We want a small motorcycle with a rider, as a science kit that runs on salt water. Children of about eight and up build it themselves, wet it, and watch it go. No batteries in the box, no screws and no glue; a small screwdriver is the most they should need. It sells as a cheap toy, and I expect 40,000 kits a year.

What sells it is the way it rides. It has to lean from side to side and weave across a smooth floor, in curves of about 1.3 m radius, and a child should be able to change it to run straight or in a circle. It mustn't fall over when it stops. I'd like at least 0.3 m/s, and about 18 minutes from one wetting. Whatever the salt water uses up must be easy to replace, and there has to be an obvious way to stop it.

Keep the built machine within 180 mm long, 65 mm wide and 65 mm high, and under 85 g, because there isn't much power to move it. It will be handled roughly: allow for 40 N pressed down on the rider's back, 20 N pushing his head backward, and 15 N upward on any moving part that sticks out at the sides. Nothing from outside has to fit it. How it's made and who makes it are up to you.

**Design reasoning**

**Leaning on purpose**

The hard demand is a two-wheeler that leans by itself, comes back, and never falls, on whatever power salt water gives. So leaning must cost almost nothing. I aim for 70 g, a weight of 0.69 N, and I estimate the centre of mass at 22.7 mm above the floor.

With ordinary round tyres 24 mm wide, the crown has a radius of about 12 mm, and the mass sits 10.7 mm above the centre it rolls about. At 16° of lean that tips the machine over with 0.69 × 10.7 × sin 16° = 2 N mm. If each tyre is instead a slice of a ball 45 mm across, its centre lies at 22.5 mm, level with the mass, and the machine is nearly indifferent to lean. A flat band 1.2 mm wide on the crown then decides the matter: it rights the machine with 0.69 × 0.6 = 0.4 N mm. Two such wheels 115 mm apart give a length of 160 mm.

To cause the lean I could swing a weight across. But on ball tyres nothing sets the angle once the weight has passed the flat band. Two side arms that push on the floor in turn do set it, by geometry. Each arm pivots 22.3 mm up, reaches 37.6 mm forward and ends in a 12 mm roller. A lug 3.2 mm off centre on a cam, whose axis lies 13.5 mm from the pivot, swings it through 2 × asin(3.2/13.5) = 27°. At the bottom of the stroke the machine leans about 16°; I expect 14° with all the play taken up. The two cams sit half a turn apart, so it weaves.

The lug stands on a small plate that can be turned end for end in its cam. Turned, the lug lies on the cam's axis and the arms stay still: both rollers hang 2.4 mm clear and the machine runs straight. With one arm hung under its lug and the other laid over it, it stays leaned over and circles.

**Getting a curve out of a lean**

Two parallel axles that lean together hardly turn, so the front wheel must steer. A column behind the tyre would put the floor contact ahead of the pivot, and the lean would then turn the wheel to the high side. The pivot has to be ahead of the contact, so I put it inside the wheel: an upright 1.5 mm kingpin, 4 mm ahead of the axle. The slotted discs at the sides stand still, held by spars from the frame, and rim and tyre turn around them on the sleeve of an acetal knuckle.

The knuckle hangs like a gate. The frame rests on the kingpin's tip, and the knuckle's flat heel leans on the steering head about 16 mm lower, with 4/16 of the wheel load. To steer, the heel must rock on an edge 1.5 mm off centre, which centres the wheel with 0.37 mm times the load. Kingpin friction adds about 0.17 mm at a coefficient of 0.3. The lean steers with 4 mm × sin(lean), so the wheel falls to its lock at about 8° and returns at 3°. I count on 10° to be safe, and the arms give 14° or more. The lock is 5°, and 115/tan 5° makes a radius of 1.3 m.

**Seventy milliwatts**

One magnesium-air cell gives little over a volt under load. Two in series give about 2.3 V at 30 mA, or 0.07 W, enough for one small coreless motor, 6 by 12 mm. A second motor for the arms would halve what each gets, so one motor does both jobs.

I reckon on 9,300 rpm at 0.05 N mm. The road wheel gets 59 : 1, in steps of 34/8, 34/10 and 45/11. That is 157 rpm, or 0.37 m/s on a 45 mm wheel. With 60 % efficiency the wheel has 0.05 × 59 × 0.6 = 1.8 N mm, or 0.08 N at the tread. Rolling drag at 5 % of the weight takes 0.035 N.

The cams branch off the same train through three more steps of 34/10, 568 : 1 in all, and turn once in 9.6 wheel turns, which is 1.36 m of floor. A worm would save gears, but it locks, and a child will force the arms. Spur gears can be driven backward. Even so, a stalled motor could put up to 0.12 × 568 = 68 N mm, before losses, on 0.4 module teeth. So the last gear grips the hexagonal cam shaft with three spring jaws that slip at about 10 N mm. It is the shaft that slips in the gear, so both cams keep their timing.

Three of the gears are one moulding. All but the rear wheel's own ring, which is ABS, are acetal, on steel shafts in plain moulded bores; at these loads ball bearings would add only cost.

**A plate that is also the switch**

Both cells lie side by side in a flat tray that slides up into the belly. Each is a stack of air cathode, fabric and magnesium, with an open slot between the cells so that their brine doesn't meet. Four bronze clips touch the electrodes' tabs at the top edge. Pulling the plate out by its round tab opens all four contacts, so I need no switch. Its cover is held by two hooks and two spring latches, and opens with a thumb for wetting and for new electrodes. The hooks also key the plate, since only the left frame half has notches for them.

At 30 mA, 18 minutes takes 9 mAh. The 0.15 g of magnesium in each cell holds over 300 mAh in theory, so the fabric's water sets the running time.

The red and black leads run from the clips under the rider's back, loop out ahead of the rear tyre, and go down through a notch and two forks to the motor. A yellow jumper joins the cells. The motor comes with the clips already on its leads, and these plug in from above.

**Sixty-six pieces to press together**

At 40,000 a year the plastic pieces are injection moulded: ABS for body and rider, nylon with 30 % glass for the side arms, clear blue PC for cams, rollers and the cell cover, TPE for the tyres. Walls are 1.2 mm with about one degree of draft. Most pegs are round, 0.07 mm oversize in hexagonal sockets, so they grip on six lines and have room to give. Plain shafts are cut wire, collared ones are cold-headed, the clips are stamped and the fabric is die cut.

The build starts with the right frame half: shafts, the hexagonal one with the right cam on it, then the gears one after another from the open side, then the contact holder. The left half brings the motor and closes the frame. The clips go in through the hatch on top. Rear wheel and covers follow, then the left cam, lug plates and arms, then the front wheel between its discs and spars. The rider snaps on over the hatch with two 11 mm legs, bent about 1 %. A quarter-turn cap holds each arm, so the path can be changed later with a small screwdriver.

**Against the brief**

- Size: met, 160 × 58.6 × 55.4 mm against 180 × 65 × 65 mm, the width taken over the rider's elbows.
- Mass: not shown yet. I aim for 70 g against the limit of 85 g; the pieces' volumes and densities still have to be summed.
- Speed: 0.37 m/s by calculation; to be tested on real cells.
- Running time: to be tested, since it depends on how the fabric dries.
- Leaning and 1.3 m curves: the geometry gives both, but the steering rests on an assumed friction of 0.3; to be tested.
- Straight run and circle: both settings are there. The straight run relies on only 0.4 N mm of righting moment, so it wants a floor that tilts sideways by less than atan(0.6/22.7) = 1.5°; to be tested.
- Standing when stopped: to be tested. It stands on the flat bands or leans on a roller, but at 16° the margin is thin. The flat band holds the mass back by 0.6 × cos 16° = 0.58 mm. Its height above the ball's centre takes 0.2 × sin 16° = 0.06 mm of that, and the steered front wheel about half of 4 × sin 5°, or 0.17 mm. That leaves 0.35 mm, or 0.33 mm in a circle, where the machine leans about 19°. So the mass must lie close to the middle plane, and its sideways offset has to be worked out from the pieces before release.
- 40 N on the back: to be tested. The front wheel takes about 22 N. On the kingpin's 1.1 mm tip that is 23 MPa in ABS, and the steering head's upper lobe bends at about 20 MPa.
- 20 N on the head: to be tested. It lifts the snap legs with 20 × 10.3/26 = 8 N in all, and they are made to release. The force at which they do must be worked out; if it isn't above 8 N, their barbs need a steeper flank than 55°.
- 15 N on an arm: to be tested, and my weakest place. The clutch yields first, but at the end of the stroke the lug can't turn away and takes 15 × 37.6/13.2 = 43 N. The arm's 1.1 mm rails stand 2.3 mm above the floor of the lug's track. With the load at a rail's edge, spread over 5 mm, that is 43 × 2.3/(5 × 1.1²/6) = 98 MPa, more than twice what ABS bears. Thicker rails would lean the machine further in a circle, so the arms are of nylon with 30 % glass, which bears about 130 MPa at ordinary humidity. That margin is thin: before release a moulded arm, wetted with brine, must be tested with 15 N at each end of its stroke, and hung under its lug for a circle, which loads the other rail.
- No screws or glue, replaceable electrodes, a way to stop: met.
- Built by children of about eight: not shown. The push that each press fit takes must be calculated, and then tried with children.
- Cost: open, not costed. Thirty-six moulded shapes are a lot of tooling for a cheap toy. The moulds must be priced over 40,000 kits a year and the buyer asked what a kit may cost; if it comes out dearer, shapes must be merged.

design.py (build123d, millimetres) builds the pieces and their assembly, and ends with product, the parts list, where each made piece names the folder of its shop programs. Its other words: bodies: what moves as one, the first standing still; joins: how the copies of a body hold; joints: a tree, each at 0 in the pose drawn; holds_by: the pair that keeps a setting, or hand, or load; lifted: off the floor for this move; flexible: thin and springy; stops: copies that meet at the end of a range; loops: pins that close a linkage; couples: gears, screws, belts and cables; followers: pushed along until they touch; rolls: how it runs on the floor; rocks: how it rocks; cables: drawn only; order: each copy with the way it comes from, and how far; show: about six seconds of the product at work; comes_out: pulls right out; along: threaded on before the wire is fixed; bends: pressed aside as the other moves; limbs: a latch, tab or flap that bends as part of its piece; yearly: how many are made in a year; spec: the ratings, loads, sizes and flows of such a product; drives: what moves each axis. Part 1 of 3:

FILE: design.py
"""The motor turns the rear wheel through 59 : 1 and the cam shaft through 568 : 1. The cams swing two
arms whose rollers push on the floor in turn, so that the machine banks on its ball-shaped tyres;
the front wheel then falls over on its kingpin, and steers a curve of 1.3 m radius to the low side.
With both rollers clear of the floor it rights itself on the tyres' flat bands, and its weight centres the wheel.

Pieces are drawn in side view: X along the machine, Y up, Z outward from the middle to the left."""

import functools
import math

from build123d import *


def toward(start, distance, angle):
    return (start[0] + distance * math.cos(math.radians(angle)), start[1] + distance * math.sin(math.radians(angle)))


def bearing(start, end):
    return math.degrees(math.atan2(end[1] - start[1], end[0] - start[0]))


def apex(a, from_a, b, from_b):
    """The point at these distances from a and b, left of the line a to b."""
    span = math.dist(a, b)
    return toward(a, from_a, bearing(a, b) + math.degrees(math.acos((from_a**2 + span**2 - from_b**2) / (2 * from_a * span))))


# Moulding
WALL = 1.2
DRAFT, LEAST_DRAFT = math.tan(math.radians(1)), math.tan(math.radians(0.7))
PRESS, SHAFT_PRESS = 0.07, 0.02  # interference of pegs and tenons, and of knurled and hexagonal shafts
PLAY, PIN_PLAY, END_PLAY = 0.2, 0.12, 0.1  # running clearance, that of the thin steel shafts, and the gap at each thrust face
LEAD = 0.3  # lead-in chamfer
PEG_D, PEG_L, TOWER_D = 2.0, 3.0, 4.2

# Wheels
TYRE_R, TYRE_HALF = 22.5, 11.9
FLAT_HALF = 0.6  # the flat band on the crown, on which the machine stands upright
TYRE_STRETCH = 0.02  # its bore is so much smaller than the rim
WHEELBASE = 115.0
FRONT, REAR = (0.0, TYRE_R), (WHEELBASE, TYRE_R)
GROOVES, RIB_SINK = 12, 0.2
TREAD_T, PAD_HOLLOW_W = 2.0, 5.4  # the pads are hollow from the bore
GROOVE_W = 1.3  # the rims' ribs fill at this width
WING_R, WING_W = 21.1, 3.4  # diamonds on the crown; their needle points would not fill
BAND_HALF = 1.5
RIM_R, RIM_HALF, RIM_BORE_R = 17.8, 12.0, 16.3
WEB_BACK, WEB_FACE, WEB_HUB_D, SPOKE_W = 3.3, 4.8, 7.9, 3.6
WEB_PEGS = [toward((0, 0), 14.4, angle) for angle in (0, 120, 240)]
FRONT_TURN, REAR_TURN = 3.5, -1.7
AXLE_D, AXLE_L = 2.0, 24.0
DISC_FACE, DISC_TURN = 8.9, -14
DISC_SEAT = DISC_FACE - WALL - 0.3
DISC_R = 15.3
DISC_SLOTS, DISC_SLOT_W, DISC_SLOT = 12, 1.3, [(8.6, 32.5), (11, 25), (13.4, 15)]  # radius and angle along a slot
DISC_STUDS, STUD_D, STUD_R, STUD_TURN = 6, 1.1, 7.3, -12.5
HUB_CONE = [(0, 15.4), (1.3, 15.4), (1.6, 16.8), (2.75, 16.8), (5.0, 12.5), (5.7, 12.0), (7, DISC_FACE)]  # radius, level
DISC_PEG_R, DISC_PEG_TURNS, DISC_PEG_D = 12.4, (-10, 10), 2.6
RING_FACE, RING_BORE_R, REAR_WEB = 15.0, 13.6, 9.0
REAR_SLOTS, REAR_SLOT_R, REAR_SLOT = 6, 8.6, (7, 1.8)
REAR_PEG_R, REAR_HOLLOW_R, HUB_D = 9.5, 16.5, 4.6

# Steering inside the front wheel, hung like a gate, without which a bank would give no curve
LOCK, TRAIL = 5, 4.0  # degrees each way; the kingpin's lead on the wheel's centre
KINGPIN_L, KINGPIN_TOP, KINGPIN_IN, LOBE_HALF = 5.0, 9.2, 1.9, 1.8
HEEL_Y, HEEL_HALF, HEEL_L, HEEL_PLAY = (-9.0, -6.6), 1.5, 1.8, 0.15
HEAD_FACE, KNUCKLE_BACK, KNUCKLE_FACE = -5.0, -3.6, -2.2
JOURNAL_D, SLEEVE_BORE, HUB_RING_SEAT, HUB_RING_D, HUB_RING_T, HUB_RING_PRESS = 5.6, 3.35, 5.0, 7.8, 1.4, 0.09
LOCK_PADS, LOCK_PAD_D = (-8.2, 2.6), 1.8
STUB_AF, STUB_END, AXLE_END = 4.0, 10.5, 9.6  # the head's hexagon and the front axle end so far right of the middle

# Gears, shafts and motor
FINE, COARSE, SHIFT, BACKLASH = 0.4, 0.7, 0.3, 0.14
ADDENDUM, DEDENDUM = {FINE: 1.15, COARSE: 1.0}, 1.3  # long fine teeth stay in mesh through play and moulding tolerance
MOTOR_TEETH, WHEEL_TEETH, PINION_TEETH = 8, 34, 10
DRIVE_TEETH, IDLER_TEETH, RING_TEETH = 11, 21, 45
MOTOR_PINION_W, PINION_W, WHEEL_W, STAGE = 2.7, 1.9, 1.2, 1.6  # face widths, and the step from one gear to the next
GEAR_W = PINION_W + WHEEL_W
# The gears' outer ends, right of the middle. With all end play taken up, no pinion comes within 0.5 of a wheel that it must not drive.
THIRD_AT = 10.6
SECOND_AT = THIRD_AT - PINION_W
GREEN_AT, FIRST_AT = SECOND_AT - STAGE, SECOND_AT - 2 * STAGE
DRIVE_FROM, DRIVE_W, LEDGE = 13.4, 2.4, 0.4
SHAFT_END, SHAFT_BOSS_D, BOSS_TIP_D = 12.2, 3.7, 2.8  # the shafts end so far right of the middle
SHAFT_D, GEAR_SHAFT_L, GREEN_SHAFT_L = 1.5, 14.0, SHAFT_END + DRIVE_FROM + DRIVE_W - LEDGE
COLLAR_D, COLLAR_T, IDLER_PIN_L, IDLER_HEAD_D = 2.4, 0.6, 5.5, 3.2
HEX_AF, HEX_L, SHAFT_CHAMFER = 2.0, 28.0, 0.2
CLUTCH_R, CLUTCH_W, JAW_ROOT_R, JAW_T, JAW_TIP, JAW_PRELOAD = 6.0, 1.8, 4.7, 2.0, 0.75, 0.03
MOTOR_RIBS, MOTOR_BEAD = (50, 110, 250, 310), 0.24
MOTOR_D, MOTOR_L, MOTOR_SHAFT_D, MOTOR_SHAFT_L, MOTOR_FACE = 6.0, 12.0, 0.8, 3.0, 1.2
MOTOR_COLLAR, MOTOR_PINION_END = 0.5, 0.5
PIN_PRESS = {SHAFT_D: 0.04, AXLE_D: 0.05, MOTOR_SHAFT_D: 0.07}  # interference; more would craze the ABS, and its pins are shut in at both ends
MESH = FINE * (WHEEL_TEETH + PINION_TEETH) / 2
PIVOT, CAM = (81.3, 22.3), (68.6, 17.6)  # the green gear's shaft lies in line with the arms' pivot
IDLER = apex(REAR, COARSE * (RING_TEETH + IDLER_TEETH) / 2, PIVOT, COARSE * (IDLER_TEETH + DRIVE_TEETH) / 2)
SHAFT_A = apex(CAM, 9.3, PIVOT, MESH)
SHAFT_B = apex(CAM, MESH, SHAFT_A, MESH)
MOTOR = toward(SHAFT_A, FINE * (WHEEL_TEETH + MOTOR_TEETH) / 2, -90)
KEEPER, KEEPER_D = toward(CAM, 5.5, 250), 2.4

# Frame: faceted blocks, given by their corners (x, height, distance from the middle)
SIDE, CASE_SIDE, KEEL_SIDE, WHEEL_ROOM_R = 12.5, 13.2, 14.5, 23.6
CHEST = [(28, 14.2, 8.5), (30, 14.2, SIDE), (28, 30, 8.5), (30, 31.3, SIDE), (30, 32.8, 11), (64, 32.8, 11), (64, 31.3, SIDE), (64, 14.2, SIDE), (28.2, 10.3, 4.5), (64, 10.3, 4.5)]
KEEL = [(26.3, 10, 8.5), (27.3, 10, KEEL_SIDE), (35.6, 10, KEEL_SIDE), (35.6, 20, KEEL_SIDE), (27.3, 20, KEEL_SIDE), (26.3, 20, 8.5)]
SPINE = [(31, 26, 8.2), (31, 35.5, 8.2), (62, 35.5, 8.2), (62, 26, 8.2)]
NOSE = [(23.9, 34.1, 6.3), (24.9, 28, 6.3), (26.4, 36.6, 5.3), (29.6, 37.4, 4.6), (35, 37, 4.4), (35, 35.9, 7), (29.2, 35.4, 7.2), (35, 28, 7.2)]
INTAKE = [(24.9, 33.3, 6.9), (25.3, 33.5, 8.9), (28.8, 35.2, 8.6), (25.4, 30.7, 12.4), (26.3, 25, 13.3), (25.2, 25, 6.9), (32.6, 31.1, 12.6), (32.6, 25, 12.6), (32.6, 32.9, 10.5)]
CASE = [(55, 14.4, 12.4), (60, 8.4, 12), (89, 8.2, 12), (96, 11, 12), (96, 28.3, 12.4), (55, 28.3, 12.4), (55, 33.3, 11), (86, 33, 11), (96, 31, 11), (55, 35.3, 7), (78, 35.3, 4.5), (96, 32.5, 4.5), (55, 10.6, 4.5)]
THIGH = [(58.8, 17, CASE_SIDE), (65.3, 27.6, CASE_SIDE), (95, 27.6, CASE_SIDE), (95, 11.5, CASE_SIDE), (88.5, 9.3, CASE_SIDE), (61.5, 9.5, CASE_SIDE), (57.6, 16.8, 12), (64.8, 29.4, 11.7), (95, 29.4, 11.7)]
FRAME_HOLLOW = [CHEST, KEEL, SPINE, NOSE, INTAKE, CASE, THIGH]
FRAME_TRIM = [
    [(36, 32.4, 9.4), (36, 34.3, 9.4), (36, 35.1, 8.5), (43, 35.1, 8.5), (43, 34.3, 9.4), (43, 32.4, 9.4)],  # rail behind the knob
    [(36.2, 31.2, 12.4), (39.6, 33.1, 12.2), (46.6, 33.1, 12.2), (46.6, 31.2, 12.4)],  # the chest's crease rises to the shoulder
    [(42.6, 32.4, 11.4), (41.6, 35.4, 11.4), (46.6, 35.4, 12.2), (46.6, 32.4, 12.2)],  # block under the shoulder
    [(45, 32.4, 8.6), (45, 35.4, 8.6), (52, 35.4, 8.6), (52, 32.4, 8.6)],  # wall behind the rider's leg
    [(72, 33.4, 11.8), (85.5, 33.5, 12.6), (83, 31.6, 12.4), (74, 31.6, 12.2), (72, 34.2, 9), (86, 33.3, 9)],  # tail flare
    [(61.4, 29.6, 13), (64.6, 31.2, 12.9), (68.5, 33.7, 11.3), (62.5, 34, 11.3), (65.4, 29.2, 12.9)],  # hip
]
GRILLE = [(7.7, 32.4), (8.7, 32.2), (11.4, 28.7), (10.5, 26.3), (8.1, 26.3), (7.3, 28.1)]  # air intake: distance from the middle, height
KNOB, SCOOP_D, SCOOP_FLOOR, WELL, WELL_D = (33.3, 34.0), 5.0, 9.4, (74.0, 28.7), 6.2
WELL_FLOOR, GRILLE_END, SHELF = 5.5, 26.1, (16.1, 17.6)
VENTS, VENT_LOW, VENT_HIGH, VENT_R = [(33.4, 36.0), (36.8, 39.2), (40.0, 47.0)], 24.5, 28.8, 1.8
HATCHES = [(36.8, 60.0, 5.0), (33.7, 40.0, 4.3)]  # under the rider: from, to, half width
SEAT_PADS = [(42, 46, 8.0), (72, 75, 3.0)]  # likewise
WIRE_NOTCH, WIRE_NOTCH_W, WIRE_NOTCH_DEEP = 85.5, 1.5, 1.1
WIRE_FORKS, FORK_D, FORK_TIP = [((86.3, 24.0), 0), ((80.8, 16.3), 90)], 2.0, 4.0
SPAR_PEGS, SPAR_PEG_D = [(29.6, 12.7), (32.2, 17.3)], 3.2
NOTCH_TURNS = (226, 111)  # on the rear cover's drum
COVER_PEGS = [toward(IDLER, 10, angle) for angle in NOTCH_TURNS]
FRAME_PEGS = [SPAR_PEGS[0], (30.0, 23.5), *COVER_PEGS]

# Spars with the handlebar
SPAR_NOSE = [(11.7, 9.6, 17.6), (19.9, 9.6, 17.6), (19.9, 14.7, 17.6), (11.3, 14.7, 17.6), (9.2, 9.5, 16.8), (8.5, 13.4, 16.6), (9.2, 14.9, 16.6), (6.8, 14.5, 14.8), (7.4, 16, 14.8), (7.9, 10, 14.8), (19.9, 16, 16.1), (10.4, 16, 16.1)]
SPAR_BEAM = [(14.4, 9.6, 17.6), (33.5, 9.6, 17.6), (34.6, 10.8, 17.6), (34.6, 20, 17.6), (18.9, 20, 17.6), (14.4, 16.2, 17.6)]
SPAR_POST = [(11.1, 15.2, 18), (13.2, 15.2, 18), (11.1, 20.8, 18.5), (8.5, 21.4, 18.3), (10.1, 15.2, 17), (7.6, 22.6, 17), (9.5, 15.2, 14.8), (7.4, 22.6, 14.8)]
SPAR_HEAD = [(7.4, 24.5, 18.6), (10.9, 24.5, 18.6), (11.9, 23.2, 18.6), (11, 20.3, 18.6), (8.6, 20.9, 18.4), (7.2, 25.7, 18), (10.7, 25.6, 18), (7.1, 22.3, 17.1), (6.7, 22.5, 14.8), (7.6, 25.6, 14.8)]
SPAR_COLLAR = [(10.4, 22.4, 17.9), (13.9, 22.4, 17.9), (13.9, 24.4, 17.9), (13.1, 25.4, 17.4), (10.4, 25.4, 17.4)]
SPAR_GRIP = [(12.9, 22.8, 17.5), (20.9, 22.8, 17.5), (20.9, 24.3, 17.5), (12.9, 24.3, 17.5), (12.9, 25, 16.6), (20.9, 25, 16.6)]
SPAR_BRACKET = [(9.9, 15.2, 15.7), (14.3, 15.2, 15.7), (14.7, 22.8, 15.7), (9.9, 22.8, 15.7)]  # behind the post
NOZZLE = (15.3, 15.2)

# Rear covers
DRUM_R, DRUM_FACE, PLATE_FACE = 12.3, 17.3, 19.0
NUMBER_PLATE = [(88.3, 21.4), (92.2, 25.7), (107, 25.7), (107, 17.7), (92.2, 17.7)]
AXLE_ARM = [(106.5, 25.6, 18.9), (106.5, 17.8, 18.9), (109, 26, 17.3), (109, 18.2, 17.3), (113, 26.6, 17.2), (113, 18.4, 17.2)]
CALIPER = [(-3, 4), (3, 4), (3.8, 9), (3.8, 12.3), (-3.8, 12.3), (-3.8, 9)]  # about the rear axle
CALIPER_ROOT = [(-4.2, 2), (4.2, 2), (3.7, 6.1), (1.7, 7.1), (-1.7, 7.1), (-3.7, 6.1)]
CALIPER_R, CALIPER_PITCH = 11.0, 4.0

# Swing arms, cams and rollers
POST_D, POST_L, CAP_D, CAP_H, CAP_PEG_L = 4.2, 1.7, 5.2, 1.5, 2.2
ARM_BACK, ARM_BLADE, ARM_T, ARM_BOSS_R = DRUM_FACE + END_PLAY, 1.5, 3.1, 5.5
SPIGOT_D, SPIGOT_FACE, PIVOT_HEAD_T = 6.8, 18.1, 1.1
BAYONET_NECK, BAYONET_PRESS, BAYONET_L, BAYONET_W, BAYONET_T = 2.4, 0.03, 4.1, 1.4, 0.9
BAYONET_LEAD, BAYONET_RIB_D, BAYONET_CLICK = 0.15, 1.0, 0.1  # the wings' lead-in; the detent ribs, and how far they span more than the bore
ARM_END, ARM_END_R, ARM_GROOVE, ARM_EYE, ARM_EYE_D = (-21.3, 0), 4.2, 2.5, (-19.6, -4.8), 3.2
ROLLER_AT, ROLLER_R, ROLLER_W = (-37.6, -0.9), 6.0, 3.0
ROLLER_FLOOR = ROLLER_W / 2 - POST_L + 2 * PLAY  # of the cap's recess
BLADE = [(-38, 1.9), (-25.8, 3.5), (-20, 1.8), (-20, -5.2), (-21.9, -5.6), (-25, -6.5), (-28.1, -4.5), (-37.6, -3.7)]
CAM_R, CAM_BACK, CAM_T, CAM_HUB_D, CAM_HUB_L = 8.2, CASE_SIDE + END_PLAY, 2.2, 4.3, 2.0
THROW, LUG_D, LUG_L, LUG_PLATE, LUG_PLATE_CORNER = 3.2, 2.6, 2.3, (10.2, 6.6, 1.1), 1.6
BUMP_D, BUMP_PITCH, BUMP_PRESS = 2.0, 4.4, 0.05
RAILS, RAIL_H, RAIL_RUN_OUT, TRACK_DEEP, LINK_HALF = (-18.4, -8), 1.7, 5.0, 0.6, 2.5
REACH = math.hypot(*ROLLER_AT)
FLOOR_TURN = math.degrees(math.asin((PIVOT[1] - ROLLER_R) / REACH)) - bearing(ROLLER_AT, (0, 0))  # of an arm whose roller just touches
# The left lug's angle with the right roller on the floor; the right lug is half a turn on.
CAM_TURN = FLOOR_TURN + math.degrees(math.asin(math.dist(CAM, PIVOT) / THROW * math.sin(math.radians(FLOOR_TURN - bearing(CAM, PIVOT)))))

# Rider
SEAT, NECK_X = 35.7, 40.3
NECK_D, NECK_L = 4.4, 1.6
BACK = [(36.2, 5, 1.4), (44, 10, 3), (53, 12.6, 5.7), (64.5, 9.8, 5), (76.5, 4, 1.9)]  # x, half width, height
RIDGE = [(51, 7.9), (56, 7.4), (63, 6.4), (70, 4.4), (75.5, 2.6)]
SHOULDER_BLADE = [(42.3, 8.6, 1.9), (45, 11.5, 2.1), (48, 12.1, 2.6), (45.5, 8, 3.2), (49.5, 5.5, 5.2), (52, 11.8, 4.4), (56, 11.5, 3), (56, 6, 5)]
SHOULDER, SHOULDER_SIDE, SHOULDER_FACE, ARCH_R = (53.2, 36.3), 13.2, 21.2, 4.8
ARM_TENON, ARM_TENON_UP = (4.0, 1.8), 2.0
LATCH_X, LATCH_W, LATCH_HALF, LATCH_L, LATCH_T = 48.7, 4.6, 7.3, 11.0, (1.4, 1.0)  # thick at root and tip
BARB, BARB_DROP, CATCH_W = 0.7, 0.5, 1.8
FOREARM_BACK, UPPER_BACK, ELBOW, HALF_WIDTH = 19.9, 17.5, (36.3, 25.1), 29.3
FIST = [(13.7, 24.1, 26), (13.1, 23.1, 25.6), (15.9, 17.8, 25.3), (18.9, 18.3, 25.8), (22.6, 21.5, 26.1), (22.6, 26.2, 26), (16.4, 25.3, 26.5), (14.2, 20.3, 25.7), (17.5, 21.8, 26.6), (13.5, 25, 22), (18.1, 26.2, 23), (11.6, 22.8, 20.2), (13.1, 18.7, 20.2)]
FOREARM = [(21.7, 27, 27.6), (22.3, 23.7, 27.7), (23.2, 20.4, 27.3), (35, 27, 27.6), (35, 20.4, 27.3), (37.5, 23.5, 27), (20.9, 28.4, 22), (31.3, 28.4, 22), (21, 26.3, 26.8), (22.3, 20, 26.4), (19.4, 27.5, 20.5), (20.1, 28.5, 21)]
UPPER_ARM = [(40.9, 33, 22.8), (47.2, 33, 22.8), (50, 34.7, 21), (53.2, 32.7, 22), (51.6, 29.8, 23.3), (48.1, 27.2, 24.3), (37.5, 27.5, 25.3), (38.5, 30.2, 24.4), (41.7, 24, 26), (37.5, 24, 26)]
CUFF = [(20.9, 27.1, 27.3), (22.2, 27.1, 27.9), (21.5, 23.7, 27.4), (22.7, 23.7, 28), (22.2, 19.9, 26.9), (23.6, 20.1, 27.6), (19.2, 27.6, 20.6), (19.9, 28.7, 21.1), (21.3, 28.7, 21.8)]
ARMOUR = [
    [(40.3, 32.3, 24.3), (47.5, 32.3, 23.9), (38.5, 29.9, 25), (38.7, 26.6, 25.2), (47.3, 27.4, 24.2), (40.6, 33.2, 23.2), (47.5, 33.2, 23)],  # plate with a ledge
    [(47.2, 32.2, 23.8), (48.5, 34.6, 22.8), (50, 34.6, 22.6), (50.4, 30, 23.2), (47.2, 29.5, 23.8)],  # its step up to the shoulder
]
PAULDRON = [(46.2, 39, 18.5), (46.8, 38.6, 20), (42.2, 33.5, 20.8), (48.2, 35, 20.8), (42.3, 33.9, 21.3), (51, 38.8, 19), (41.6, 34.6, 18.5), (50.5, 33.5, 20.8)]
HEAD = (NECK_X, 46.0)  # the helmet is drawn about this point
BROW, BROW_R, BROW_HALF = (-1.0, -0.1), 8.5, 7.5
SKULL, SKULL_R, SKULL_HALF = (0.2, 0.1), 9.3, 7.9
EAR, EAR_R, EAR_FACE = (-0.4, -0.6), 4.9, 10.3
CHIN_X, CHIN_R, CHIN_LOW = -3.0, 5.7, -8.5
EYE = [(-11, -2.7), (-5.5, -2.7), (-5.5, -0.1), (-11, -1.85)]
VENT_TURN, VENT_PITCH = 154, 1.9  # the bars between the brow vents are a wall thick
VISOR_LIP = 0.1
HELMET_PEGS = [(5.0, 4.6), (5.0, -4.4)]

# Cell plate and contacts
TRAY_X, TRAY_LOW, TRAY_W, TRAY_H = 46.4, 10.2, 28.4, 20.4
CATHODE_T, FABRIC_T, ANODE_T, SQUEEZE = 0.8, 0.5, 0.5, 0.1  # the cover squeezes the fabric
TRAY_T = WALL + CATHODE_T + FABRIC_T + ANODE_T - SQUEEZE
TRAY_BACK = (TRAY_T + WALL) / 2
SLOT_FROM, SLOT_TO, SLOT_HALF, SLOT_LEAD = TRAY_X - TRAY_W / 2 - 0.15, TRAY_X + TRAY_W / 2 + 0.15, TRAY_BACK + PLAY, 0.6
CELL_W, CELL_H, CELL_R, CELL_PITCH, CELL_MID = 11.2, 14.0, 0.5, 14.6, 8.3
CELL_TOP, DRAIN_W, DRAIN_Y = CELL_MID + CELL_H / 2, 1.2, (0.3, 16.5)
TAB_W, TAB_L, TAB_OFF = 4.0, 3.6, 3.3
HOOK_W, HOOK_Y, HOOK_TOP = 2.3, (15.5, 16.7), 5.15  # the hooks over the cover's tongues are the plate's key too
STEM_HALF, BEAM_Y, LID_LATCH_X, LID_BARB = 2.2, (-2.0, -1.0), (8.2, 10.0), 0.6
LID_W, LID_Y, LID_PEG = 26.4, (-0.9, 15.4), (0, -1.8)
DETENT_Z, DETENT_DEEP, DETENT_FLANK, DETENT_T, DETENT_W = 21.0, 0.45, 45, 1.0, 3.4
PULL_TAB, PULL_R, PULL_T = (0, -3.7), 5.3, 3.8
CLIP_T, CLIP_W, CLIP_R, CLIP_HOOK, CLIP_LEG, CLIP_ARM, CLIP_NOSE, CLIP_TAIL = 0.25, 3.0, 0.5, 3.4, 4.0, 4.1, 1.3, 1.0
CLIP_BARB, CLIP_BARB_FROM, CLIP_BARB_AT, CLIP_BITE = 0.2, 0.6, 1.8, 0.045
HOLDER_PEGS, HOLDER_BACK, BAR_TOP, BAR_FRONT = [(TRAY_X + side * CELL_PITCH / 2, 30.8) for side in (-1, 1)], 5.05, 23.3, 1.0
CELLS = [side * CELL_PITCH / 2 for side in (-1, 1)]
# Each tab: its place along the tray and the level of its face; cathode, anode, cathode, anode.
TABS = [(x + side * TAB_OFF, level) for x in CELLS for side, level in ((-1, WALL + CATHODE_T), (1, TRAY_T))]
WIRE_D = 0.6


# Features that the mouldings share. Each works on the part that is being built.
def grown(outline, by):
    """A polygon with every side moved outward."""
    corners = [Vector(p) for p in outline]
    sense = math.copysign(1, sum(a.cross(b).Z for a, b in zip(corners, corners[1:] + corners[:1])))
    out = [(b - a).normalized().cross(Vector(0, 0, sense)) for a, b in zip(corners, corners[1:] + corners[:1])]
    return [tuple(p + (a + b) * by / (1 + a.dot(b)))[:2] for p, a, b in zip(corners, out[-1:] + out[:-1], out)]


def rectangle(x0, x1, y0, y1):
    return [(x0, y0), (x1, y0), (x1, y1), (x0, y1)]


def strip(start, angle, near, far, half):
    """A rectangle along a line that leaves start at this angle."""
    return [toward(toward(start, u, angle), v, angle + 90) for u, v in rectangle(near, far, -half, half)]


def pad(outline, root, tip, mode=Mode.ADD, draft=DRAFT):
    """A prism from level root to level tip, narrowing by its draft."""
    ends = ((outline, root), (grown(outline, -abs(tip - root) * draft), tip))
    add(Solid.make_loft([Wire.make_polygon([(x, y, level) for x, y in points]) for points, level in ends], ruled=True), mode=mode)


def turned(at, profile, mode=Mode.ADD):
    """A round feature about an axis along Z; the profile is (radius, level)."""
    section = Face(Wire.make_polygon([(at[0] + r, at[1], level) for r, level in profile]))
    revolve(section, Axis((*at, 0), (0, 0, 1)), mode=mode)


def boss(at, d, tip, root, mode=Mode.ADD, draft=DRAFT):
    """A drafted cylinder, d across at level tip and wider at level root."""
    turned(at, [(0, tip), (d / 2, tip), (d / 2 + abs(root - tip) * draft, root), (0, root)], mode)


def peg(at, d, root, tip):
    lead = math.copysign(LEAD, tip - root)
    turned(at, [(0, root), (d / 2, root), (d / 2, tip - lead), (d / 2 - LEAD, tip), (0, tip)])


def socket(at, d, mouth, floor, lead=0.15):
    turned(at, [(0, mouth), (d / 2 + lead, mouth), (d / 2, mouth + math.copysign(lead, floor - mouth)), (d / 2, floor), (0, floor)], Mode.SUBTRACT)


def hexagon(at, across_flats, turn=0):
    return [toward(at, across_flats / math.sqrt(3), turn + 60 * k) for k in range(6)]


def peg_hole(at, mouth, floor, d=PEG_D):
    """A hexagonal socket: a round peg grips on six lines, and has room to give between them."""
    pad(hexagon(at, d), mouth, floor, Mode.SUBTRACT, 0)
    turned(at, [(0, mouth), (0.62 * d, mouth), (0.45 * d, mouth + math.copysign(LEAD, floor - mouth)), (0, mouth + math.copysign(LEAD, floor - mouth))], Mode.SUBTRACT)


def pin_hole(at, mouth, floor, d):
    """A socket for a steel pin: three flats crush on it, and the three between them stand clear."""
    tight, clear = (d - PIN_PRESS[d]) / 2, (d + PLAY) / 2
    half = (2 * clear - tight) / math.sqrt(3)
    pad([toward(toward(at, tight, angle), side * half, angle + 90) for angle in (0, 120, 240) for side in (-1, 1)], mouth, floor, Mode.SUBTRACT, 0)
    boss(at, d - 0.3, mouth + math.copysign(LEAD, floor - mouth), mouth, Mode.SUBTRACT, 1.2)


def along_x(section, start, end, mode=Mode.ADD):
    """A prism along X; the section is (y, level)."""
    extrude(Face(Wire.make_polygon([(start, y, level) for y, level in section])), end - start, dir=(1, 0, 0), mode=mode)


def upright_core(x, profile):
    """A round solid about an axis along Y; the profile is (radius, height)."""
    return Solid.revolve(Face(Wire.make_polygon([(x + r, y, 0) for r, y in profile])), 360, Axis((x, 0, 0), (0, 1, 0)))


def footprint(corners, base):
    """The corners of a faceted block, carried down to its base with draft all round."""
    xs, ys, _ = zip(*corners)
    cx, cy, far = sum(xs) / len(xs), sum(ys) / len(ys), 22 * min(max(xs) - min(xs), max(ys) - min(ys))
    return [(cx + (x - cx) * far / (far - h + base), cy + (y - cy) * far / (far - h + base), base) for x, y, h in corners]


def facets(corners, base=0.0, wall=0.0):
    """A faceted block on a flat base; with a wall, the room inside it."""
    with BuildPart() as block:
        ConvexPolyhedron(corners + footprint(corners, base))
        for face in block.faces() if wall else ():
            if face.normal_at().Z > -0.99:
                split(bisect_by=Plane(face).offset(-wall), keep=Keep.BOTTOM)
    return block.part


def other_hand(piece):
    with BuildPart() as mirrored:
        mirror(piece, about=Plane.XY)
    return mirrored.part


def teeth(module, count, shift=0.0):
    """The face of a 20 degree involute gear, with a tooth on +X."""
    pitch, pressure = module * count / 2, math.radians(20)
    base, tip, root = pitch * math.cos(pressure), pitch + module * (ADDENDUM[module] + shift), pitch - module * (DEDENDUM - shift)
    thick = module * (math.pi / 2 + 2 * shift * math.tan(pressure)) - BACKLASH / 2

    def half(r):
        roll = math.acos(min(base / r, 1))
        return math.degrees(thick / (2 * pitch) + math.tan(pressure) - pressure - math.tan(roll) + roll)

    while math.radians(half(tip)) * tip < module / 8:  # small pinions are topped, to keep a land
        tip -= 0.02
    start, edges = max(base, root), []
    for k in range(count):
        def at(r, side, tooth=k):
            return toward((0, 0), r, 360 * tooth / count + side * half(r))
        for side in (-1, 1):
            edges.append(Edge.make_three_point_arc(at(start, side), at((start + tip) / 2, side), at(tip, side)))
            if start > root:
                edges.append(Edge.make_line(at(root, side), at(start, side)))
        edges += [Edge.make_line(at(tip, -1), at(tip, 1)), Edge.make_line(at(root, 1), at(root, -1, k + 1))]
    return Face(Wire(edges))


def gear(module, count, shift, low, width):
    extrude(Pos(0, 0, low) * teeth(module, count, shift), width, dir=(0, 0, 1))


# Wheels
def crowned(sink):
    """The tread, lowered by sink: two slices of a ball with the flat band between them."""
    r = TYRE_R - sink
    edge = math.sqrt(r**2 - (TYRE_HALF - FLAT_HALF) ** 2)
    with BuildPart() as ball:
        with BuildSketch(Plane.XZ):
            with BuildLine():
                for side in (-1, 1):
                    TangentArc((r, side * FLAT_HALF), (edge, side * TYRE_HALF), tangent=(0, side))
                Line((r, -FLAT_HALF), (r, FLAT_HALF))
                Polyline((edge, TYRE_HALF), (0, TYRE_HALF), (0, -TYRE_HALF), (edge, -TYRE_HALF))
            make_face()
        revolve(axis=Axis.Z)
    return ball.part


def wing():
    """Half a diamond on +X, before it is crowned."""
    flank = [(WING_W / 2, 0), (WING_W / 2, 0.3), (GROOVE_W / 2, BAND_HALF)]
    with BuildPart() as half:
        along_x(flank + [(-y, z) for y, z in flank[::-1]], WING_R, WING_R + 2)
    return half.part


def rib(draft):
    """One rib of a rim on +X, before it is crowned: a blade that ends in half a diamond."""
    with BuildPart() as blade:
        add(wing())
        pad(rectangle(RIM_R - 1, WING_R + 2, -GROOVE_W / 2, GROOVE_W / 2), BAND_HALF, RIM_HALF, draft=draft)
    return blade.part


def make_tyre():
    """Twelve pads on a band; the white ribs of the rims slide in between them from both sides."""
    with BuildPart() as hollow:
        add(crowned(TREAD_T))
        pad(rectangle(RIM_R - 2, TYRE_R, -PAD_HOLLOW_W / 2, PAD_HOLLOW_W / 2), BAND_HALF, TYRE_HALF - TREAD_T, Mode.INTERSECT, 0)
    with BuildPart() as tyre:
        add(crowned(0))
        Cylinder(RIM_R * (1 - TYRE_STRETCH), 2 * TYRE_HALF, mode=Mode.SUBTRACT)
        with PolarLocations(0, GROOVES):
            add([rib(0), rib(0).mirror(Plane.XY)], mode=Mode.SUBTRACT)
        with PolarLocations(0, GROOVES, 180 / GROOVES):
            add([hollow.part, hollow.part.mirror(Plane.XY)], mode=Mode.SUBTRACT)
    return tyre.part


@functools.cache
def rim_blank():
    """The drum that carries half a tyre, with the ribs that key it."""
    with BuildPart() as blank:
        boss((0, 0), 2 * RIM_R, RIM_HALF, 0, draft=LEAST_DRAFT)
        chamfer(blank.edges().sort_by(Axis.Z)[0], LEAD)
        with PolarLocations(0, GROOVES):
            add(rib(LEAST_DRAFT) & crowned(RIB_SINK))
    return blank.part


def make_front_rim():
    """Three lugs in its bore take the web's pegs."""
    with BuildPart() as rim:
        add(rim_blank())
        boss((0, 0), 2 * RIM_BORE_R, 0, RIM_HALF, Mode.SUBTRACT, LEAST_DRAFT)
        for at in WEB_PEGS:
            with BuildSketch():
                SlotCenterPoint(toward(at, 0.3, bearing((0, 0), at)), at, TOWER_D)
            extrude(amount=PEG_L)
            for mouth in (0, PEG_L):
                peg_hole(at, mouth, PEG_L / 2)
    return rim.part


def make_front_web():
    """The clear hub between the discs: it runs on the knuckle's sleeve, and its three pegs pin both rim halves together."""
    end = KNUCKLE_FACE + END_PLAY
    with BuildPart() as web:
        with BuildSketch(Plane.XY.offset(WEB_BACK)):
            Circle(WEB_HUB_D / 2 + 0.6)
            for at in WEB_PEGS:
                SlotCenterPoint((at[0] / 2, at[1] / 2), at, SPOKE_W)
        extrude(amount=WEB_FACE - WEB_BACK)
        boss((0, 0), WEB_HUB_D, end, WEB_BACK, draft=LEAST_DRAFT)
        bore = (JOURNAL_D + PLAY) / 2
        turned((0, 0), [(0, end), (bore + 0.15, end), (bore, end + 0.15), (bore - (WEB_FACE - end) * LEAST_DRAFT, WEB_FACE), (0, WEB_FACE)], Mode.SUBTRACT)
        for at in WEB_PEGS:
            boss(at, SPOKE_W - 0.4, PEG_L, WEB_BACK)
            peg(at, PEG_D + PRESS, PEG_L, 0.2 - PEG_L)
    return web.part


def make_front_disc():
    """Stands still inside the rim: its two pegs plug into a spar, and its cone holds the steering head or the axle."""
    back = DISC_FACE - WALL
    with BuildPart() as disc:
        turned((0, 0), [*HUB_CONE, (DISC_R, DISC_FACE), (DISC_R, back), (6.1, back), (4.6, 11.3), (3.6, 11.3), (3.5, DISC_SEAT), (0, DISC_SEAT)])
        peg_hole((0, 0), DISC_SEAT, STUB_END + 0.1, STUB_AF)
        pin_hole((0, 0), STUB_END + 0.1, AXLE_L - AXLE_END + 0.1, AXLE_D)
        with BuildSketch(mode=Mode.PRIVATE) as slot:
            SlotArc(Edge.make_three_point_arc(*[toward((0, 0), r, angle) for r, angle in DISC_SLOT]), DISC_SLOT_W)
        with BuildSketch(Plane.XY.offset(back)):
            with PolarLocations(0, DISC_SLOTS):
                add(slot.sketch)
        extrude(amount=WALL, mode=Mode.SUBTRACT)
        for k in range(DISC_STUDS):
            at = toward((0, 0), STUD_R, STUD_TURN + 360 * k / DISC_STUDS)
            boss(at, STUD_D + 0.6, DISC_FACE + 0.1, RIM_HALF, Mode.SUBTRACT, 0.1)  # each stands in a notch of the cone
            boss(at, STUD_D, DISC_FACE + 1.0, DISC_FACE - 0.2, draft=0.1)
        for at in (toward((0, 0), DISC_PEG_R, angle) for angle in DISC_PEG_TURNS):
            boss(at, DISC_PEG_D + 2, DISC_FACE, back)  # closes the slot's end
            peg(at, DISC_PEG_D + PRESS, DISC_FACE, DISC_FACE + PEG_L)
    return disc.part


def heel_way(start=HEEL_Y[0] - 1):
    """The channel in which the knuckle's heel rocks, and in line with it the kingpin's blind bearing."""
    floor, mouth, r = HEEL_HALF * math.sin(math.radians(LOCK)) - TRAIL, KINGPIN_TOP - KINGPIN_IN, (SHAFT_D + PIN_PLAY) / 2
    with BuildPart() as way:
        pad(rectangle(-TRAIL - HEEL_L, floor, start, HEEL_Y[1] + 0.5), -HEEL_HALF - HEEL_PLAY, HEEL_HALF + HEEL_PLAY, draft=0)
        add(upright_core(-TRAIL, [(0, start), (r + 0.15, start), (r + 0.15, mouth), (r, mouth + 0.15), (r, KINGPIN_TOP), (0, KINGPIN_TOP)]))
    return way.part


def make_steering_head():
    """Stands still on the right disc. Its upper lobe rests on the kingpin's tip; the knuckle's heel leans on its lower one.

    The wheel's load lies behind the kingpin, and presses the flat heel on the channel with a quarter of it.
    To steer, the heel must rock on one edge without sliding: that centres the wheel with 0.37 mm times the load,
    against 0.17 of friction on the kingpin (at 0.3). The wheel falls to its lock by 10 degrees of bank, and comes back at 3.
    """
    front, rear, top = -TRAIL - LOBE_HALF, -TRAIL + LOBE_HALF, KINGPIN_TOP + 1.1
    lobe = [(rear, KINGPIN_TOP - KINGPIN_IN), (rear, top), (front + 0.8, top), (front, top - 0.8), (front, KINGPIN_TOP - KINGPIN_IN)]
    foot, lock = rectangle(-TRAIL - 1.3, -TRAIL + 2.1, *HEEL_Y), math.radians(LOCK)
    with BuildPart() as head:
        pad([(4, -2), (4, 2), *lobe[1:4], (-9.4, 1.2), (-9.4, -1.2), *foot[:2]], -DISC_SEAT, HEAD_FACE, draft=0)
        pad(lobe, HEAD_FACE, LOBE_HALF, draft=LEAST_DRAFT)
        pad(foot, HEAD_FACE, HEEL_HALF + HEEL_PLAY + 1, draft=LEAST_DRAFT)
        add(heel_way(), mode=Mode.SUBTRACT)
        for x in LOCK_PADS:  # the knuckle meets one at each lock
            boss((x, 0), LOCK_PAD_D, KNUCKLE_BACK / math.cos(lock) - (abs(x + TRAIL) + LOCK_PAD_D / 2) * math.tan(lock), HEAD_FACE)
        stub = hexagon((0, 0), STUB_AF + PRESS, DISC_TURN)
        pad(stub, -DISC_SEAT, LEAD - STUB_END, draft=0)
        pad(stub, LEAD - STUB_END, -STUB_END, draft=1)
        pin_hole((0, 0), HEAD_FACE, -AXLE_END, AXLE_D)
    return head.part


def kingpin_seat(end=KINGPIN_TOP):
    floor, mouth, r = KINGPIN_TOP - KINGPIN_L, KINGPIN_TOP - KINGPIN_IN - LEAD, (SHAFT_D - PIN_PRESS[SHAFT_D]) / 2
    return upright_core(-TRAIL, [(0, floor), (r, floor), (r, mouth - 0.15), (r + 0.15, mouth), (r + 0.15, end), (0, end)])


def make_knuckle():
    """Swings on the kingpin. The wheel runs on its sleeve; the axle passes loosely through that, and keeps it on its hinge."""
    front, rear, top = -TRAIL - LOBE_HALF, -TRAIL + LOBE_HALF, KINGPIN_TOP - KINGPIN_IN - LEAD
    bar, shoulder = rectangle(-TRAIL - HEEL_L - 1.5, -TRAIL - HEEL_L, *HEEL_Y), WEB_FACE + END_PLAY
    with BuildPart() as knuckle:
        with BuildSketch(Plane.XY.offset(KNUCKLE_BACK)):
            Circle(WEB_HUB_D / 2 + 0.1)
            Polygon(*bar[:2], (bar[1][0], -3.8), (0, -3.8), (0, 3.8), (rear, top), (front, top), (-9.7, 1.5), (-9.7, -1.5), align=None)
        extrude(amount=KNUCKLE_FACE - KNUCKLE_BACK)
        pad(rectangle(front, rear, KINGPIN_TOP - KINGPIN_L - 1, top), KNUCKLE_FACE, LOBE_HALF, draft=LEAST_DRAFT)
        boss((0, 0), WEB_HUB_D + 0.7, KNUCKLE_FACE, LOBE_HALF, Mode.SUBTRACT)
        pad(bar, KNUCKLE_FACE, -HEEL_HALF, draft=0)
        pad(rectangle(bar[0][0], -TRAIL, *HEEL_Y), -HEEL_HALF, HEEL_HALF, draft=0)
        boss((0, 0), JOURNAL_D - 2 * (shoulder - KNUCKLE_FACE) * LEAST_DRAFT, shoulder, KNUCKLE_FACE, draft=LEAST_DRAFT)
        boss((0, 0), HUB_RING_SEAT, shoulder + HUB_RING_T, shoulder, draft=0)
        boss((0, 0), SLEEVE_BORE, shoulder + HUB_RING_T, KNUCKLE_BACK, Mode.SUBTRACT, -DRAFT)
        add(kingpin_seat(), mode=Mode.SUBTRACT)
    return knuckle.part


def make_hub_ring():
    """Presses on the sleeve down to its shoulder, and keeps the front wheel on it."""
    with BuildPart() as ring:
        boss((0, 0), HUB_RING_D, HUB_RING_T, 0)
        pad(hexagon((0, 0), HUB_RING_SEAT - HUB_RING_PRESS), 0, HUB_RING_T, Mode.SUBTRACT, 0)
        boss((0, 0), HUB_RING_SEAT - LEAD, LEAD, 0, Mode.SUBTRACT, 1)
    return ring.part


@functools.cache
def wheel_hollow():
    """The room inside a rear wheel half."""
    web, end = REAR_WEB - WALL, RIM_HALF - WALL
    with BuildPart() as hollow:
        turned((0, 0), [(0, 0), (REAR_HOLLOW_R + 0.1, 0), (REAR_HOLLOW_R - 0.1, end), (RING_BORE_R + WALL, end), (RING_BORE_R + 1.1, web), (0, web)])
    return hollow.part


def make_rear_half():
    """With the ring gear; two of them plug into each other."""
    web = REAR_WEB - WALL
    with BuildPart() as half:
        add(rim_blank())
        gear(COARSE, RING_TEETH, 0, RIM_HALF, RING_FACE - RIM_HALF)
        boss((0, 0), 2 * RING_BORE_R - 0.2, REAR_WEB, RING_FACE, Mode.SUBTRACT)
        add(wheel_hollow(), mode=Mode.SUBTRACT)
        boss((0, 0), HUB_D, 0, REAR_WEB + 0.3)
        socket((0, 0), AXLE_D + PLAY, REAR_WEB + 0.3, REAR_WEB - 2.5)
        boss((0, 0), AXLE_D + PLAY, REAR_WEB - 2.5, 0, Mode.SUBTRACT)
        with BuildSketch(Plane.XY.offset(web)):
            with PolarLocations(REAR_SLOT_R, REAR_SLOTS, 180 / REAR_SLOTS):
                SlotOverall(*REAR_SLOT)
        extrude(amount=WALL, mode=Mode.SUBTRACT)
        for side in (-1, 1):
            boss((side * REAR_PEG_R, 0), TOWER_D, 0, web)
        peg((REAR_PEG_R, 0), PEG_D + PRESS, 0, -PEG_L)
        peg_hole((-REAR_PEG_R, 0), 0, PEG_L + 0.2)
        boss((-REAR_PEG_R, 0), PEG_D - 0.4, web, PEG_L, Mode.SUBTRACT)
    return half.part


# Frame
def wheel_room(extra=0.0):
    boss(REAR, 2 * (WHEEL_ROOM_R + extra), 0, 15, Mode.SUBTRACT)


@functools.cache
def frame_room():
    with BuildPart() as room:
        for corners in FRAME_HOLLOW:
            add(facets(corners, wall=WALL))
        wheel_room(WALL)
    return room.part


@functools.cache
def frame_openings():
    """Notches in the parting: under the rider and for his legs, and for the cell plate with a lead-in at belly and shelf."""
    belly, mouth = TRAY_LOW + 0.1, SLOT_HALF + SLOT_LEAD
    with BuildPart() as openings:
        for start, end, half in HATCHES:
            pad(rectangle(start, end, 33.2, 38), 0, half)
        pad(rectangle(LATCH_X - LATCH_W / 2 - 0.3, LATCH_X + LATCH_W / 2 + 0.3, 30, 38), 0, LATCH_HALF)
        along_x([(7, 0), (7, mouth), (belly, mouth), (belly + SLOT_LEAD, SLOT_HALF), (15, SLOT_HALF), (15, mouth),
                 (SHELF[0], mouth), (SHELF[0] + SLOT_LEAD, SLOT_HALF), (19, SLOT_HALF), (19, 0)], SLOT_FROM, SLOT_TO)
    return openings.part


@functools.cache
def left_notches():
    """In the left half only: the ways of the cell plate's keys, and the notch of the leads."""
    with BuildPart() as notches:
        for x in CELLS:
            pad(rectangle(TRAY_X + x - HOOK_W / 2 - 0.35, TRAY_X + x + HOOK_W / 2 + 0.35, 7, 19), 0, HOOK_TOP - TRAY_BACK + PLAY)
        pad(rectangle(WIRE_NOTCH - WIRE_NOTCH_W / 2, WIRE_NOTCH + WIRE_NOTCH_W / 2, 31.5, 37), 0, WIRE_NOTCH_DEEP)
    return notches.part


def grille_core(start):
    """The air intake, as a prism along the machine from x = start to its floor, in which a mesh is sunk."""
    outline = [(z, out) for out, z in GRILLE]
    field = Face(Wire.make_polygon(grown(outline, -0.5)))
    mesh = [at for at in (field.center() + Vector(column + row % 2 / 2, 0.9 * row) for column in range(-3, 4) for row in range(-2, 3)) if field.is_inside(at)]
    with BuildPart() as core:
        along_x(outline, start, GRILLE_END)
        with BuildSketch(Plane.YZ.offset(GRILLE_END)):
            with Locations(mesh):
                Circle(0.3)
        extrude(amount=0.3)
    return core.part


@functools.cache
def frame_shell():
    """What both halves have: the outside, the room, the towers of the pegs and the shelf that guides the cell plate."""
    with BuildPart() as room:
        add(frame_room())
        for at in FRAME_PEGS:
            boss(at, TOWER_D, 0, 14, Mode.SUBTRACT, LEAST_DRAFT)
        for at, angle in zip(COVER_PEGS, (-90, -13)):  # ties to the nearest wall
            boss(toward(at, 2.4, angle), 2.6, 0, 14, Mode.SUBTRACT, LEAST_DRAFT)
        for at in SPAR_PEGS:
            boss(at, SPAR_PEG_D + 2.4, KEEL_SIDE - 4.4, KEEL_SIDE, Mode.SUBTRACT)
        pad(rectangle(24, GRILLE_END + 1.3, 24, 35), 6.3, KEEL_SIDE, Mode.SUBTRACT, -DRAFT)  # behind the intake
        boss(KNOB, SCOOP_D + 2.8, SCOOP_FLOOR - WALL, KEEL_SIDE, Mode.SUBTRACT)  # under the scoop
        pad(rectangle(26, SLOT_TO + 0.15, *SHELF), KEEL_SIDE, 0, Mode.SUBTRACT, LEAST_DRAFT)
        pad(rectangle(LATCH_X - CATCH_W / 2, LATCH_X + CATCH_W / 2, SEAT - LATCH_L - 0.12, 32.5), SIDE, LATCH_HALF, Mode.SUBTRACT)  # catch of the rider's leg
    with BuildPart() as shell:
        for corners in FRAME_HOLLOW:
            add(facets(corners))
        for corners in FRAME_TRIM:
            add(facets(corners, 7.5))
        boss(IDLER, 2 * DRUM_R - 1.6, CASE_SIDE, 0)
        boss(WELL, WELL_D + 2.6, 12.7, 6)
        boss(KNOB, SCOOP_D, SCOOP_FLOOR, CASE_SIDE, Mode.SUBTRACT, 0.1)
        turned(KNOB, [(0, 12), (1, 12), (1.9, 10.4), (2, 6), (0, 6)])
        for start, end, half in SEAT_PADS:
            pad(rectangle(start, end, 34.8, SEAT), 0, half, draft=0)
        wheel_room()
        add(room.part, mode=Mode.SUBTRACT)
        add([frame_openings(), grille_core(20)], mode=Mode.SUBTRACT)
        with BuildSketch(Plane.XY.offset(SIDE)) as vents:  # bevelled, and the first one rounded
            for start, end in VENTS:
                Polygon(*rectangle(start, end, VENT_LOW, VENT_HIGH), align=None)
            fillet(vents.vertices().group_by(Axis.X)[0].sort_by(Axis.Y)[-1], VENT_R)
        extrude(amount=-WALL - 0.05, taper=18, mode=Mode.SUBTRACT)
        for at in SPAR_PEGS:
            peg_hole(at, KEEL_SIDE, KEEL_SIDE - PEG_L - 0.2, SPAR_PEG_D)
        boss(SPAR_PEGS[0], PEG_D - 0.2, 4.5, KEEL_SIDE, Mode.SUBTRACT)
        for at in COVER_PEGS:
            peg_hole(at, CASE_SIDE, CASE_SIDE - PEG_L - 0.2)
            boss(at, PEG_D - 0.4, 4.5, CASE_SIDE, Mode.SUBTRACT)
        boss(PIVOT, TOWER_D, THIRD_AT + END_PLAY, CASE_SIDE - 0.5)
        socket(CAM, CAM_HUB_D + PLAY, CASE_SIDE, 11)
    return shell.part


def detent_nose(tip, deep):
    """The blunt wedge of the cell plate's detent, pointing forward from its tip."""
    half = 0.15 + deep / math.tan(math.radians(DETENT_FLANK))
    return [toward(toward(tip, u, 0), v, 90) for u, v in ((deep, half), (0, 0.15), (0, -0.15), (deep, -half))]

def make_frame_left():
    """Holds the motor in a split cradle, the inner ends of both gear shafts, the leads, and the cell plate's rear edge."""
    reach_a, reach_b = FIRST_AT - GEAR_W - END_PLAY, FIRST_AT - GEAR_W - 0.8
    mouth, seat = -MOTOR_FACE - 0.7, MOTOR_L - MOTOR_FACE
    with BuildPart() as cradle:
        boss(MOTOR, MOTOR_D + 2.6, mouth, CASE_SIDE - 0.5, draft=LEAST_DRAFT)
        boss(MOTOR, MOTOR_D + 0.15, seat, mouth, Mode.SUBTRACT, LEAST_DRAFT)
        for angle in MOTOR_RIBS:  # ribs that grip the can, and end in a bead before its face
            turned(toward(MOTOR, (MOTOR_D - PRESS) / 2 + 0.5, angle),
                   [(0, seat), (0.5, seat), (0.5, 0.15 - MOTOR_FACE), (0.5 + MOTOR_BEAD, -MOTOR_FACE - 0.2), (0.4, mouth), (0, mouth)])
        boss(MOTOR, MOTOR_D - 1.2, CASE_SIDE, 0, Mode.SUBTRACT)
        pad(rectangle(MOTOR[0] - 6, MOTOR[0], CAM[1] - 2.25, CAM[1] + 2.25), mouth, 14, Mode.SUBTRACT)  # passes the cam shaft
        pad(rectangle(MOTOR[0], MOTOR[0] + 6, MOTOR[1] - 1.4, MOTOR[1] + 1.4), mouth, 14, Mode.SUBTRACT)  # passes the leads
    x, z = SHAFT_B
    nose = detent_nose((TRAY_X + TRAY_W / 2 - DETENT_DEEP, DETENT_Z), DETENT_DEEP + 0.15)
    finger = rectangle(SLOT_TO, SLOT_TO + DETENT_T, DETENT_Z - DETENT_W / 2, DETENT_Z + DETENT_W / 2)
    with BuildPart() as guides:  # two ribs guide the cell plate; between them a spring finger holds it with 4 N
        pad(rectangle(SLOT_TO, SLOT_TO + WALL, 9, SHELF[1]), 0, SIDE, draft=-LEAST_DRAFT)
        pad(rectangle(SLOT_TO, SLOT_TO + WALL, 10, SHELF[1]), 0, -TRAY_BACK, draft=LEAST_DRAFT)
        pad(rectangle(SLOT_TO + 0.05, x - 1, z - 0.85, z + 0.85), -reach_b, SIDE, draft=-LEAST_DRAFT)
        pad(finger + nose, -reach_b, SIDE, draft=-LEAST_DRAFT)
        add(facets(CASE, -3) + facets(THIGH, -3), mode=Mode.INTERSECT)
    with BuildPart() as half:
        add(frame_shell())
        add(left_notches(), mode=Mode.SUBTRACT)
        add([cradle.part, guides.part])
        boss(WELL, WELL_D + 2.2, WELL_FLOOR, 12.1)
        for at, reach in ((SHAFT_A, reach_a), (SHAFT_B, reach_b)):
            boss(at, SHAFT_BOSS_D, -reach, 12.3, draft=LEAST_DRAFT)
            pin_hole(at, -reach, GEAR_SHAFT_L - SHAFT_END + 0.1, SHAFT_D)
        pad(rectangle(x - 2.4, x - 1.15, z - 0.75, z + 0.75), -reach_b, GEAR_W + END_PLAY - THIRD_AT, draft=LEAST_DRAFT)  # keeps the third gear in mesh
        tip = WHEEL_W + END_PLAY - THIRD_AT  # and the blue gear, by its rim
        turned(KEEPER, [(0, tip), (0.6, tip), (KEEPER_D / 2, tip + 0.8), (KEEPER_D / 2 + 0.25, 12.3), (0, 12.3)])
        for at, angle in WIRE_FORKS:  # the leads wedge between two posts
            for side in (-1, 1):
                boss(toward(at, side * (FORK_D + PLAY + 2 * WIRE_D) / 2, angle), FORK_D, FORK_TIP, 12.3)
        boss(WELL, WELL_D - 0.2, WELL_FLOOR + WALL, 14, Mode.SUBTRACT)
        boss(IDLER, IDLER_HEAD_D + 0.5, DRIVE_FROM - END_PLAY - COLLAR_T - PLAY, 14, Mode.SUBTRACT)
        socket(PIVOT, SHAFT_D + PIN_PLAY, THIRD_AT + END_PLAY, CASE_SIDE)
        for at in FRAME_PEGS:
            peg_hole(at, 0, PEG_L + 0.3)
    return half.part


def make_frame_right():
    """Carries the gear stack and the contact holder."""
    with BuildPart() as half:
        add(frame_shell())
        boss(CAM, 15, THIRD_AT + 0.5, 9, Mode.SUBTRACT)  # room for the blue gear
        for at, end in ((SHAFT_B, THIRD_AT), (SHAFT_A, SECOND_AT), (PIVOT, GREEN_AT)):
            level, r = end + END_PLAY, SHAFT_BOSS_D / 2  # a conical tip clears the teeth of the wheel beside it
            turned(at, [(0, level), (BOSS_TIP_D / 2, level), (r, level + 0.8), (r + 0.08, CASE_SIDE - 0.5), (0, CASE_SIDE - 0.5)])
            if at == PIVOT:
                socket(at, SHAFT_D + PIN_PLAY, level, SHAFT_END + 0.1)
            else:
                pin_hole(at, level, SHAFT_END + 0.1, SHAFT_D)
        with BuildPart():
            for at in HOLDER_PEGS:
                boss(at, TOWER_D + 0.2, HOLDER_BACK, SIDE)
                peg_hole(at, HOLDER_BACK, HOLDER_BACK + PEG_L + 0.3)
            add(facets(CHEST, wall=WALL / 2) + facets(SPINE, wall=WALL / 2), mode=Mode.INTERSECT)
        for at in FRAME_PEGS:
            peg(at, PEG_D + PRESS, 0, -PEG_L)
    return other_hand(half.part)


@functools.cache
def make_spar_left():
    """A block with two sockets reaches into the rim and carries the front disc; the handlebar stands on its nose."""
    sockets = [toward(FRONT, DISC_PEG_R, DISC_TURN + angle) for angle in DISC_PEG_TURNS]
    block = strip(FRONT, DISC_TURN, DISC_PEG_R - DISC_PEG_D - 0.1, DISC_PEG_R, 3.2)
    with BuildPart() as spar:
        for corners in (SPAR_NOSE, SPAR_BEAM, SPAR_POST, SPAR_HEAD, SPAR_COLLAR, SPAR_GRIP, SPAR_BRACKET):
            add(facets(corners, KEEL_SIDE))
        with BuildPart(mode=Mode.SUBTRACT):
            add([facets(corners, KEEL_SIDE, WALL) for corners in (SPAR_BEAM, SPAR_HEAD)])
            pad(rectangle(10.5, 16.4, 10.8, 14.2), KEEL_SIDE, 16.4)
            boss(sockets[1], DISC_PEG_D + 2.6, KEEL_SIDE, 19, Mode.SUBTRACT)
            pad(grown(block, 0.1), KEEL_SIDE, 19, Mode.SUBTRACT, -DRAFT)
        pad(block, KEEL_SIDE, DISC_FACE, draft=LEAST_DRAFT)
        turned(NOZZLE, [(0, 17.1), (1.5, 17.1), (1.4, 19.8), (1.15, 20.1), (0, 20.1)])
        boss(NOZZLE, 1.1, 18.1, 20.1, Mode.SUBTRACT)
        for at in sockets:
            boss(at, DISC_PEG_D + 2.2, DISC_FACE, KEEL_SIDE, draft=LEAST_DRAFT)
        for at in sockets:
            peg_hole(at, DISC_FACE, DISC_FACE + PEG_L + 0.2, DISC_PEG_D)
            boss(at, PEG_D, KEEL_SIDE - WALL, DISC_FACE + PEG_L, Mode.SUBTRACT)
        for at in SPAR_PEGS:
            boss(at, SPAR_PEG_D + 1.3, KEEL_SIDE, 16.6)
            peg(at, SPAR_PEG_D + PRESS, KEEL_SIDE, KEEL_SIDE - PEG_L)
            boss(at, 1.1, 16.4, KEEL_SIDE - PEG_L, Mode.SUBTRACT, LEAST_DRAFT)
    return spar.part


def make_spar_right():
    return other_hand(make_spar_left())


@functools.cache
def cover_room():
    """The room under a rear cover, with the ring gear's way through it."""
    with BuildPart() as room:
        boss(IDLER, 2 * (DRUM_R - WALL), DRUM_FACE - WALL, CASE_SIDE, draft=0.08)
        boss(PIVOT, 9.7, DRUM_FACE - WALL, CASE_SIDE)
        pad(strip(PIVOT, bearing(PIVOT, CAM), 0, 7, 2.8), CASE_SIDE, DRUM_FACE - WALL)
        pad(rectangle(96.5, 106, 18.9, 24.5), CASE_SIDE, PLATE_FACE - WALL - 0.1)
        pad(rectangle(105, 110, 19.4, 24.3), CASE_SIDE, DRUM_FACE - WALL)
        for angle in NOTCH_TURNS:  # seats of the pegs
            pad(strip(IDLER, angle, 8.5, DRUM_R + 1, 2.3), DRUM_FACE, CASE_SIDE, Mode.SUBTRACT)
        with BuildSketch(Plane((*PIVOT, DRUM_FACE - WALL))):  # the pivot cap's wings turn a quarter under the wall, up to two stops
            Circle((BAYONET_L + PLAY) / 2)
            with PolarLocations(0, 2), Locations(((BAYONET_W + PLAY) / 2, -BAYONET_W / 2)):
                Rectangle(BAYONET_L, BAYONET_L, align=(Align.MIN, Align.MAX), mode=Mode.SUBTRACT)
        extrude(amount=BAYONET_T + END_PLAY)
        turned(REAR, [(RING_BORE_R - 0.5, 10), (17.1, 10), (17, RING_FACE + 0.5), (RING_BORE_R - 0.45, RING_FACE + 0.5)])
    return room.part
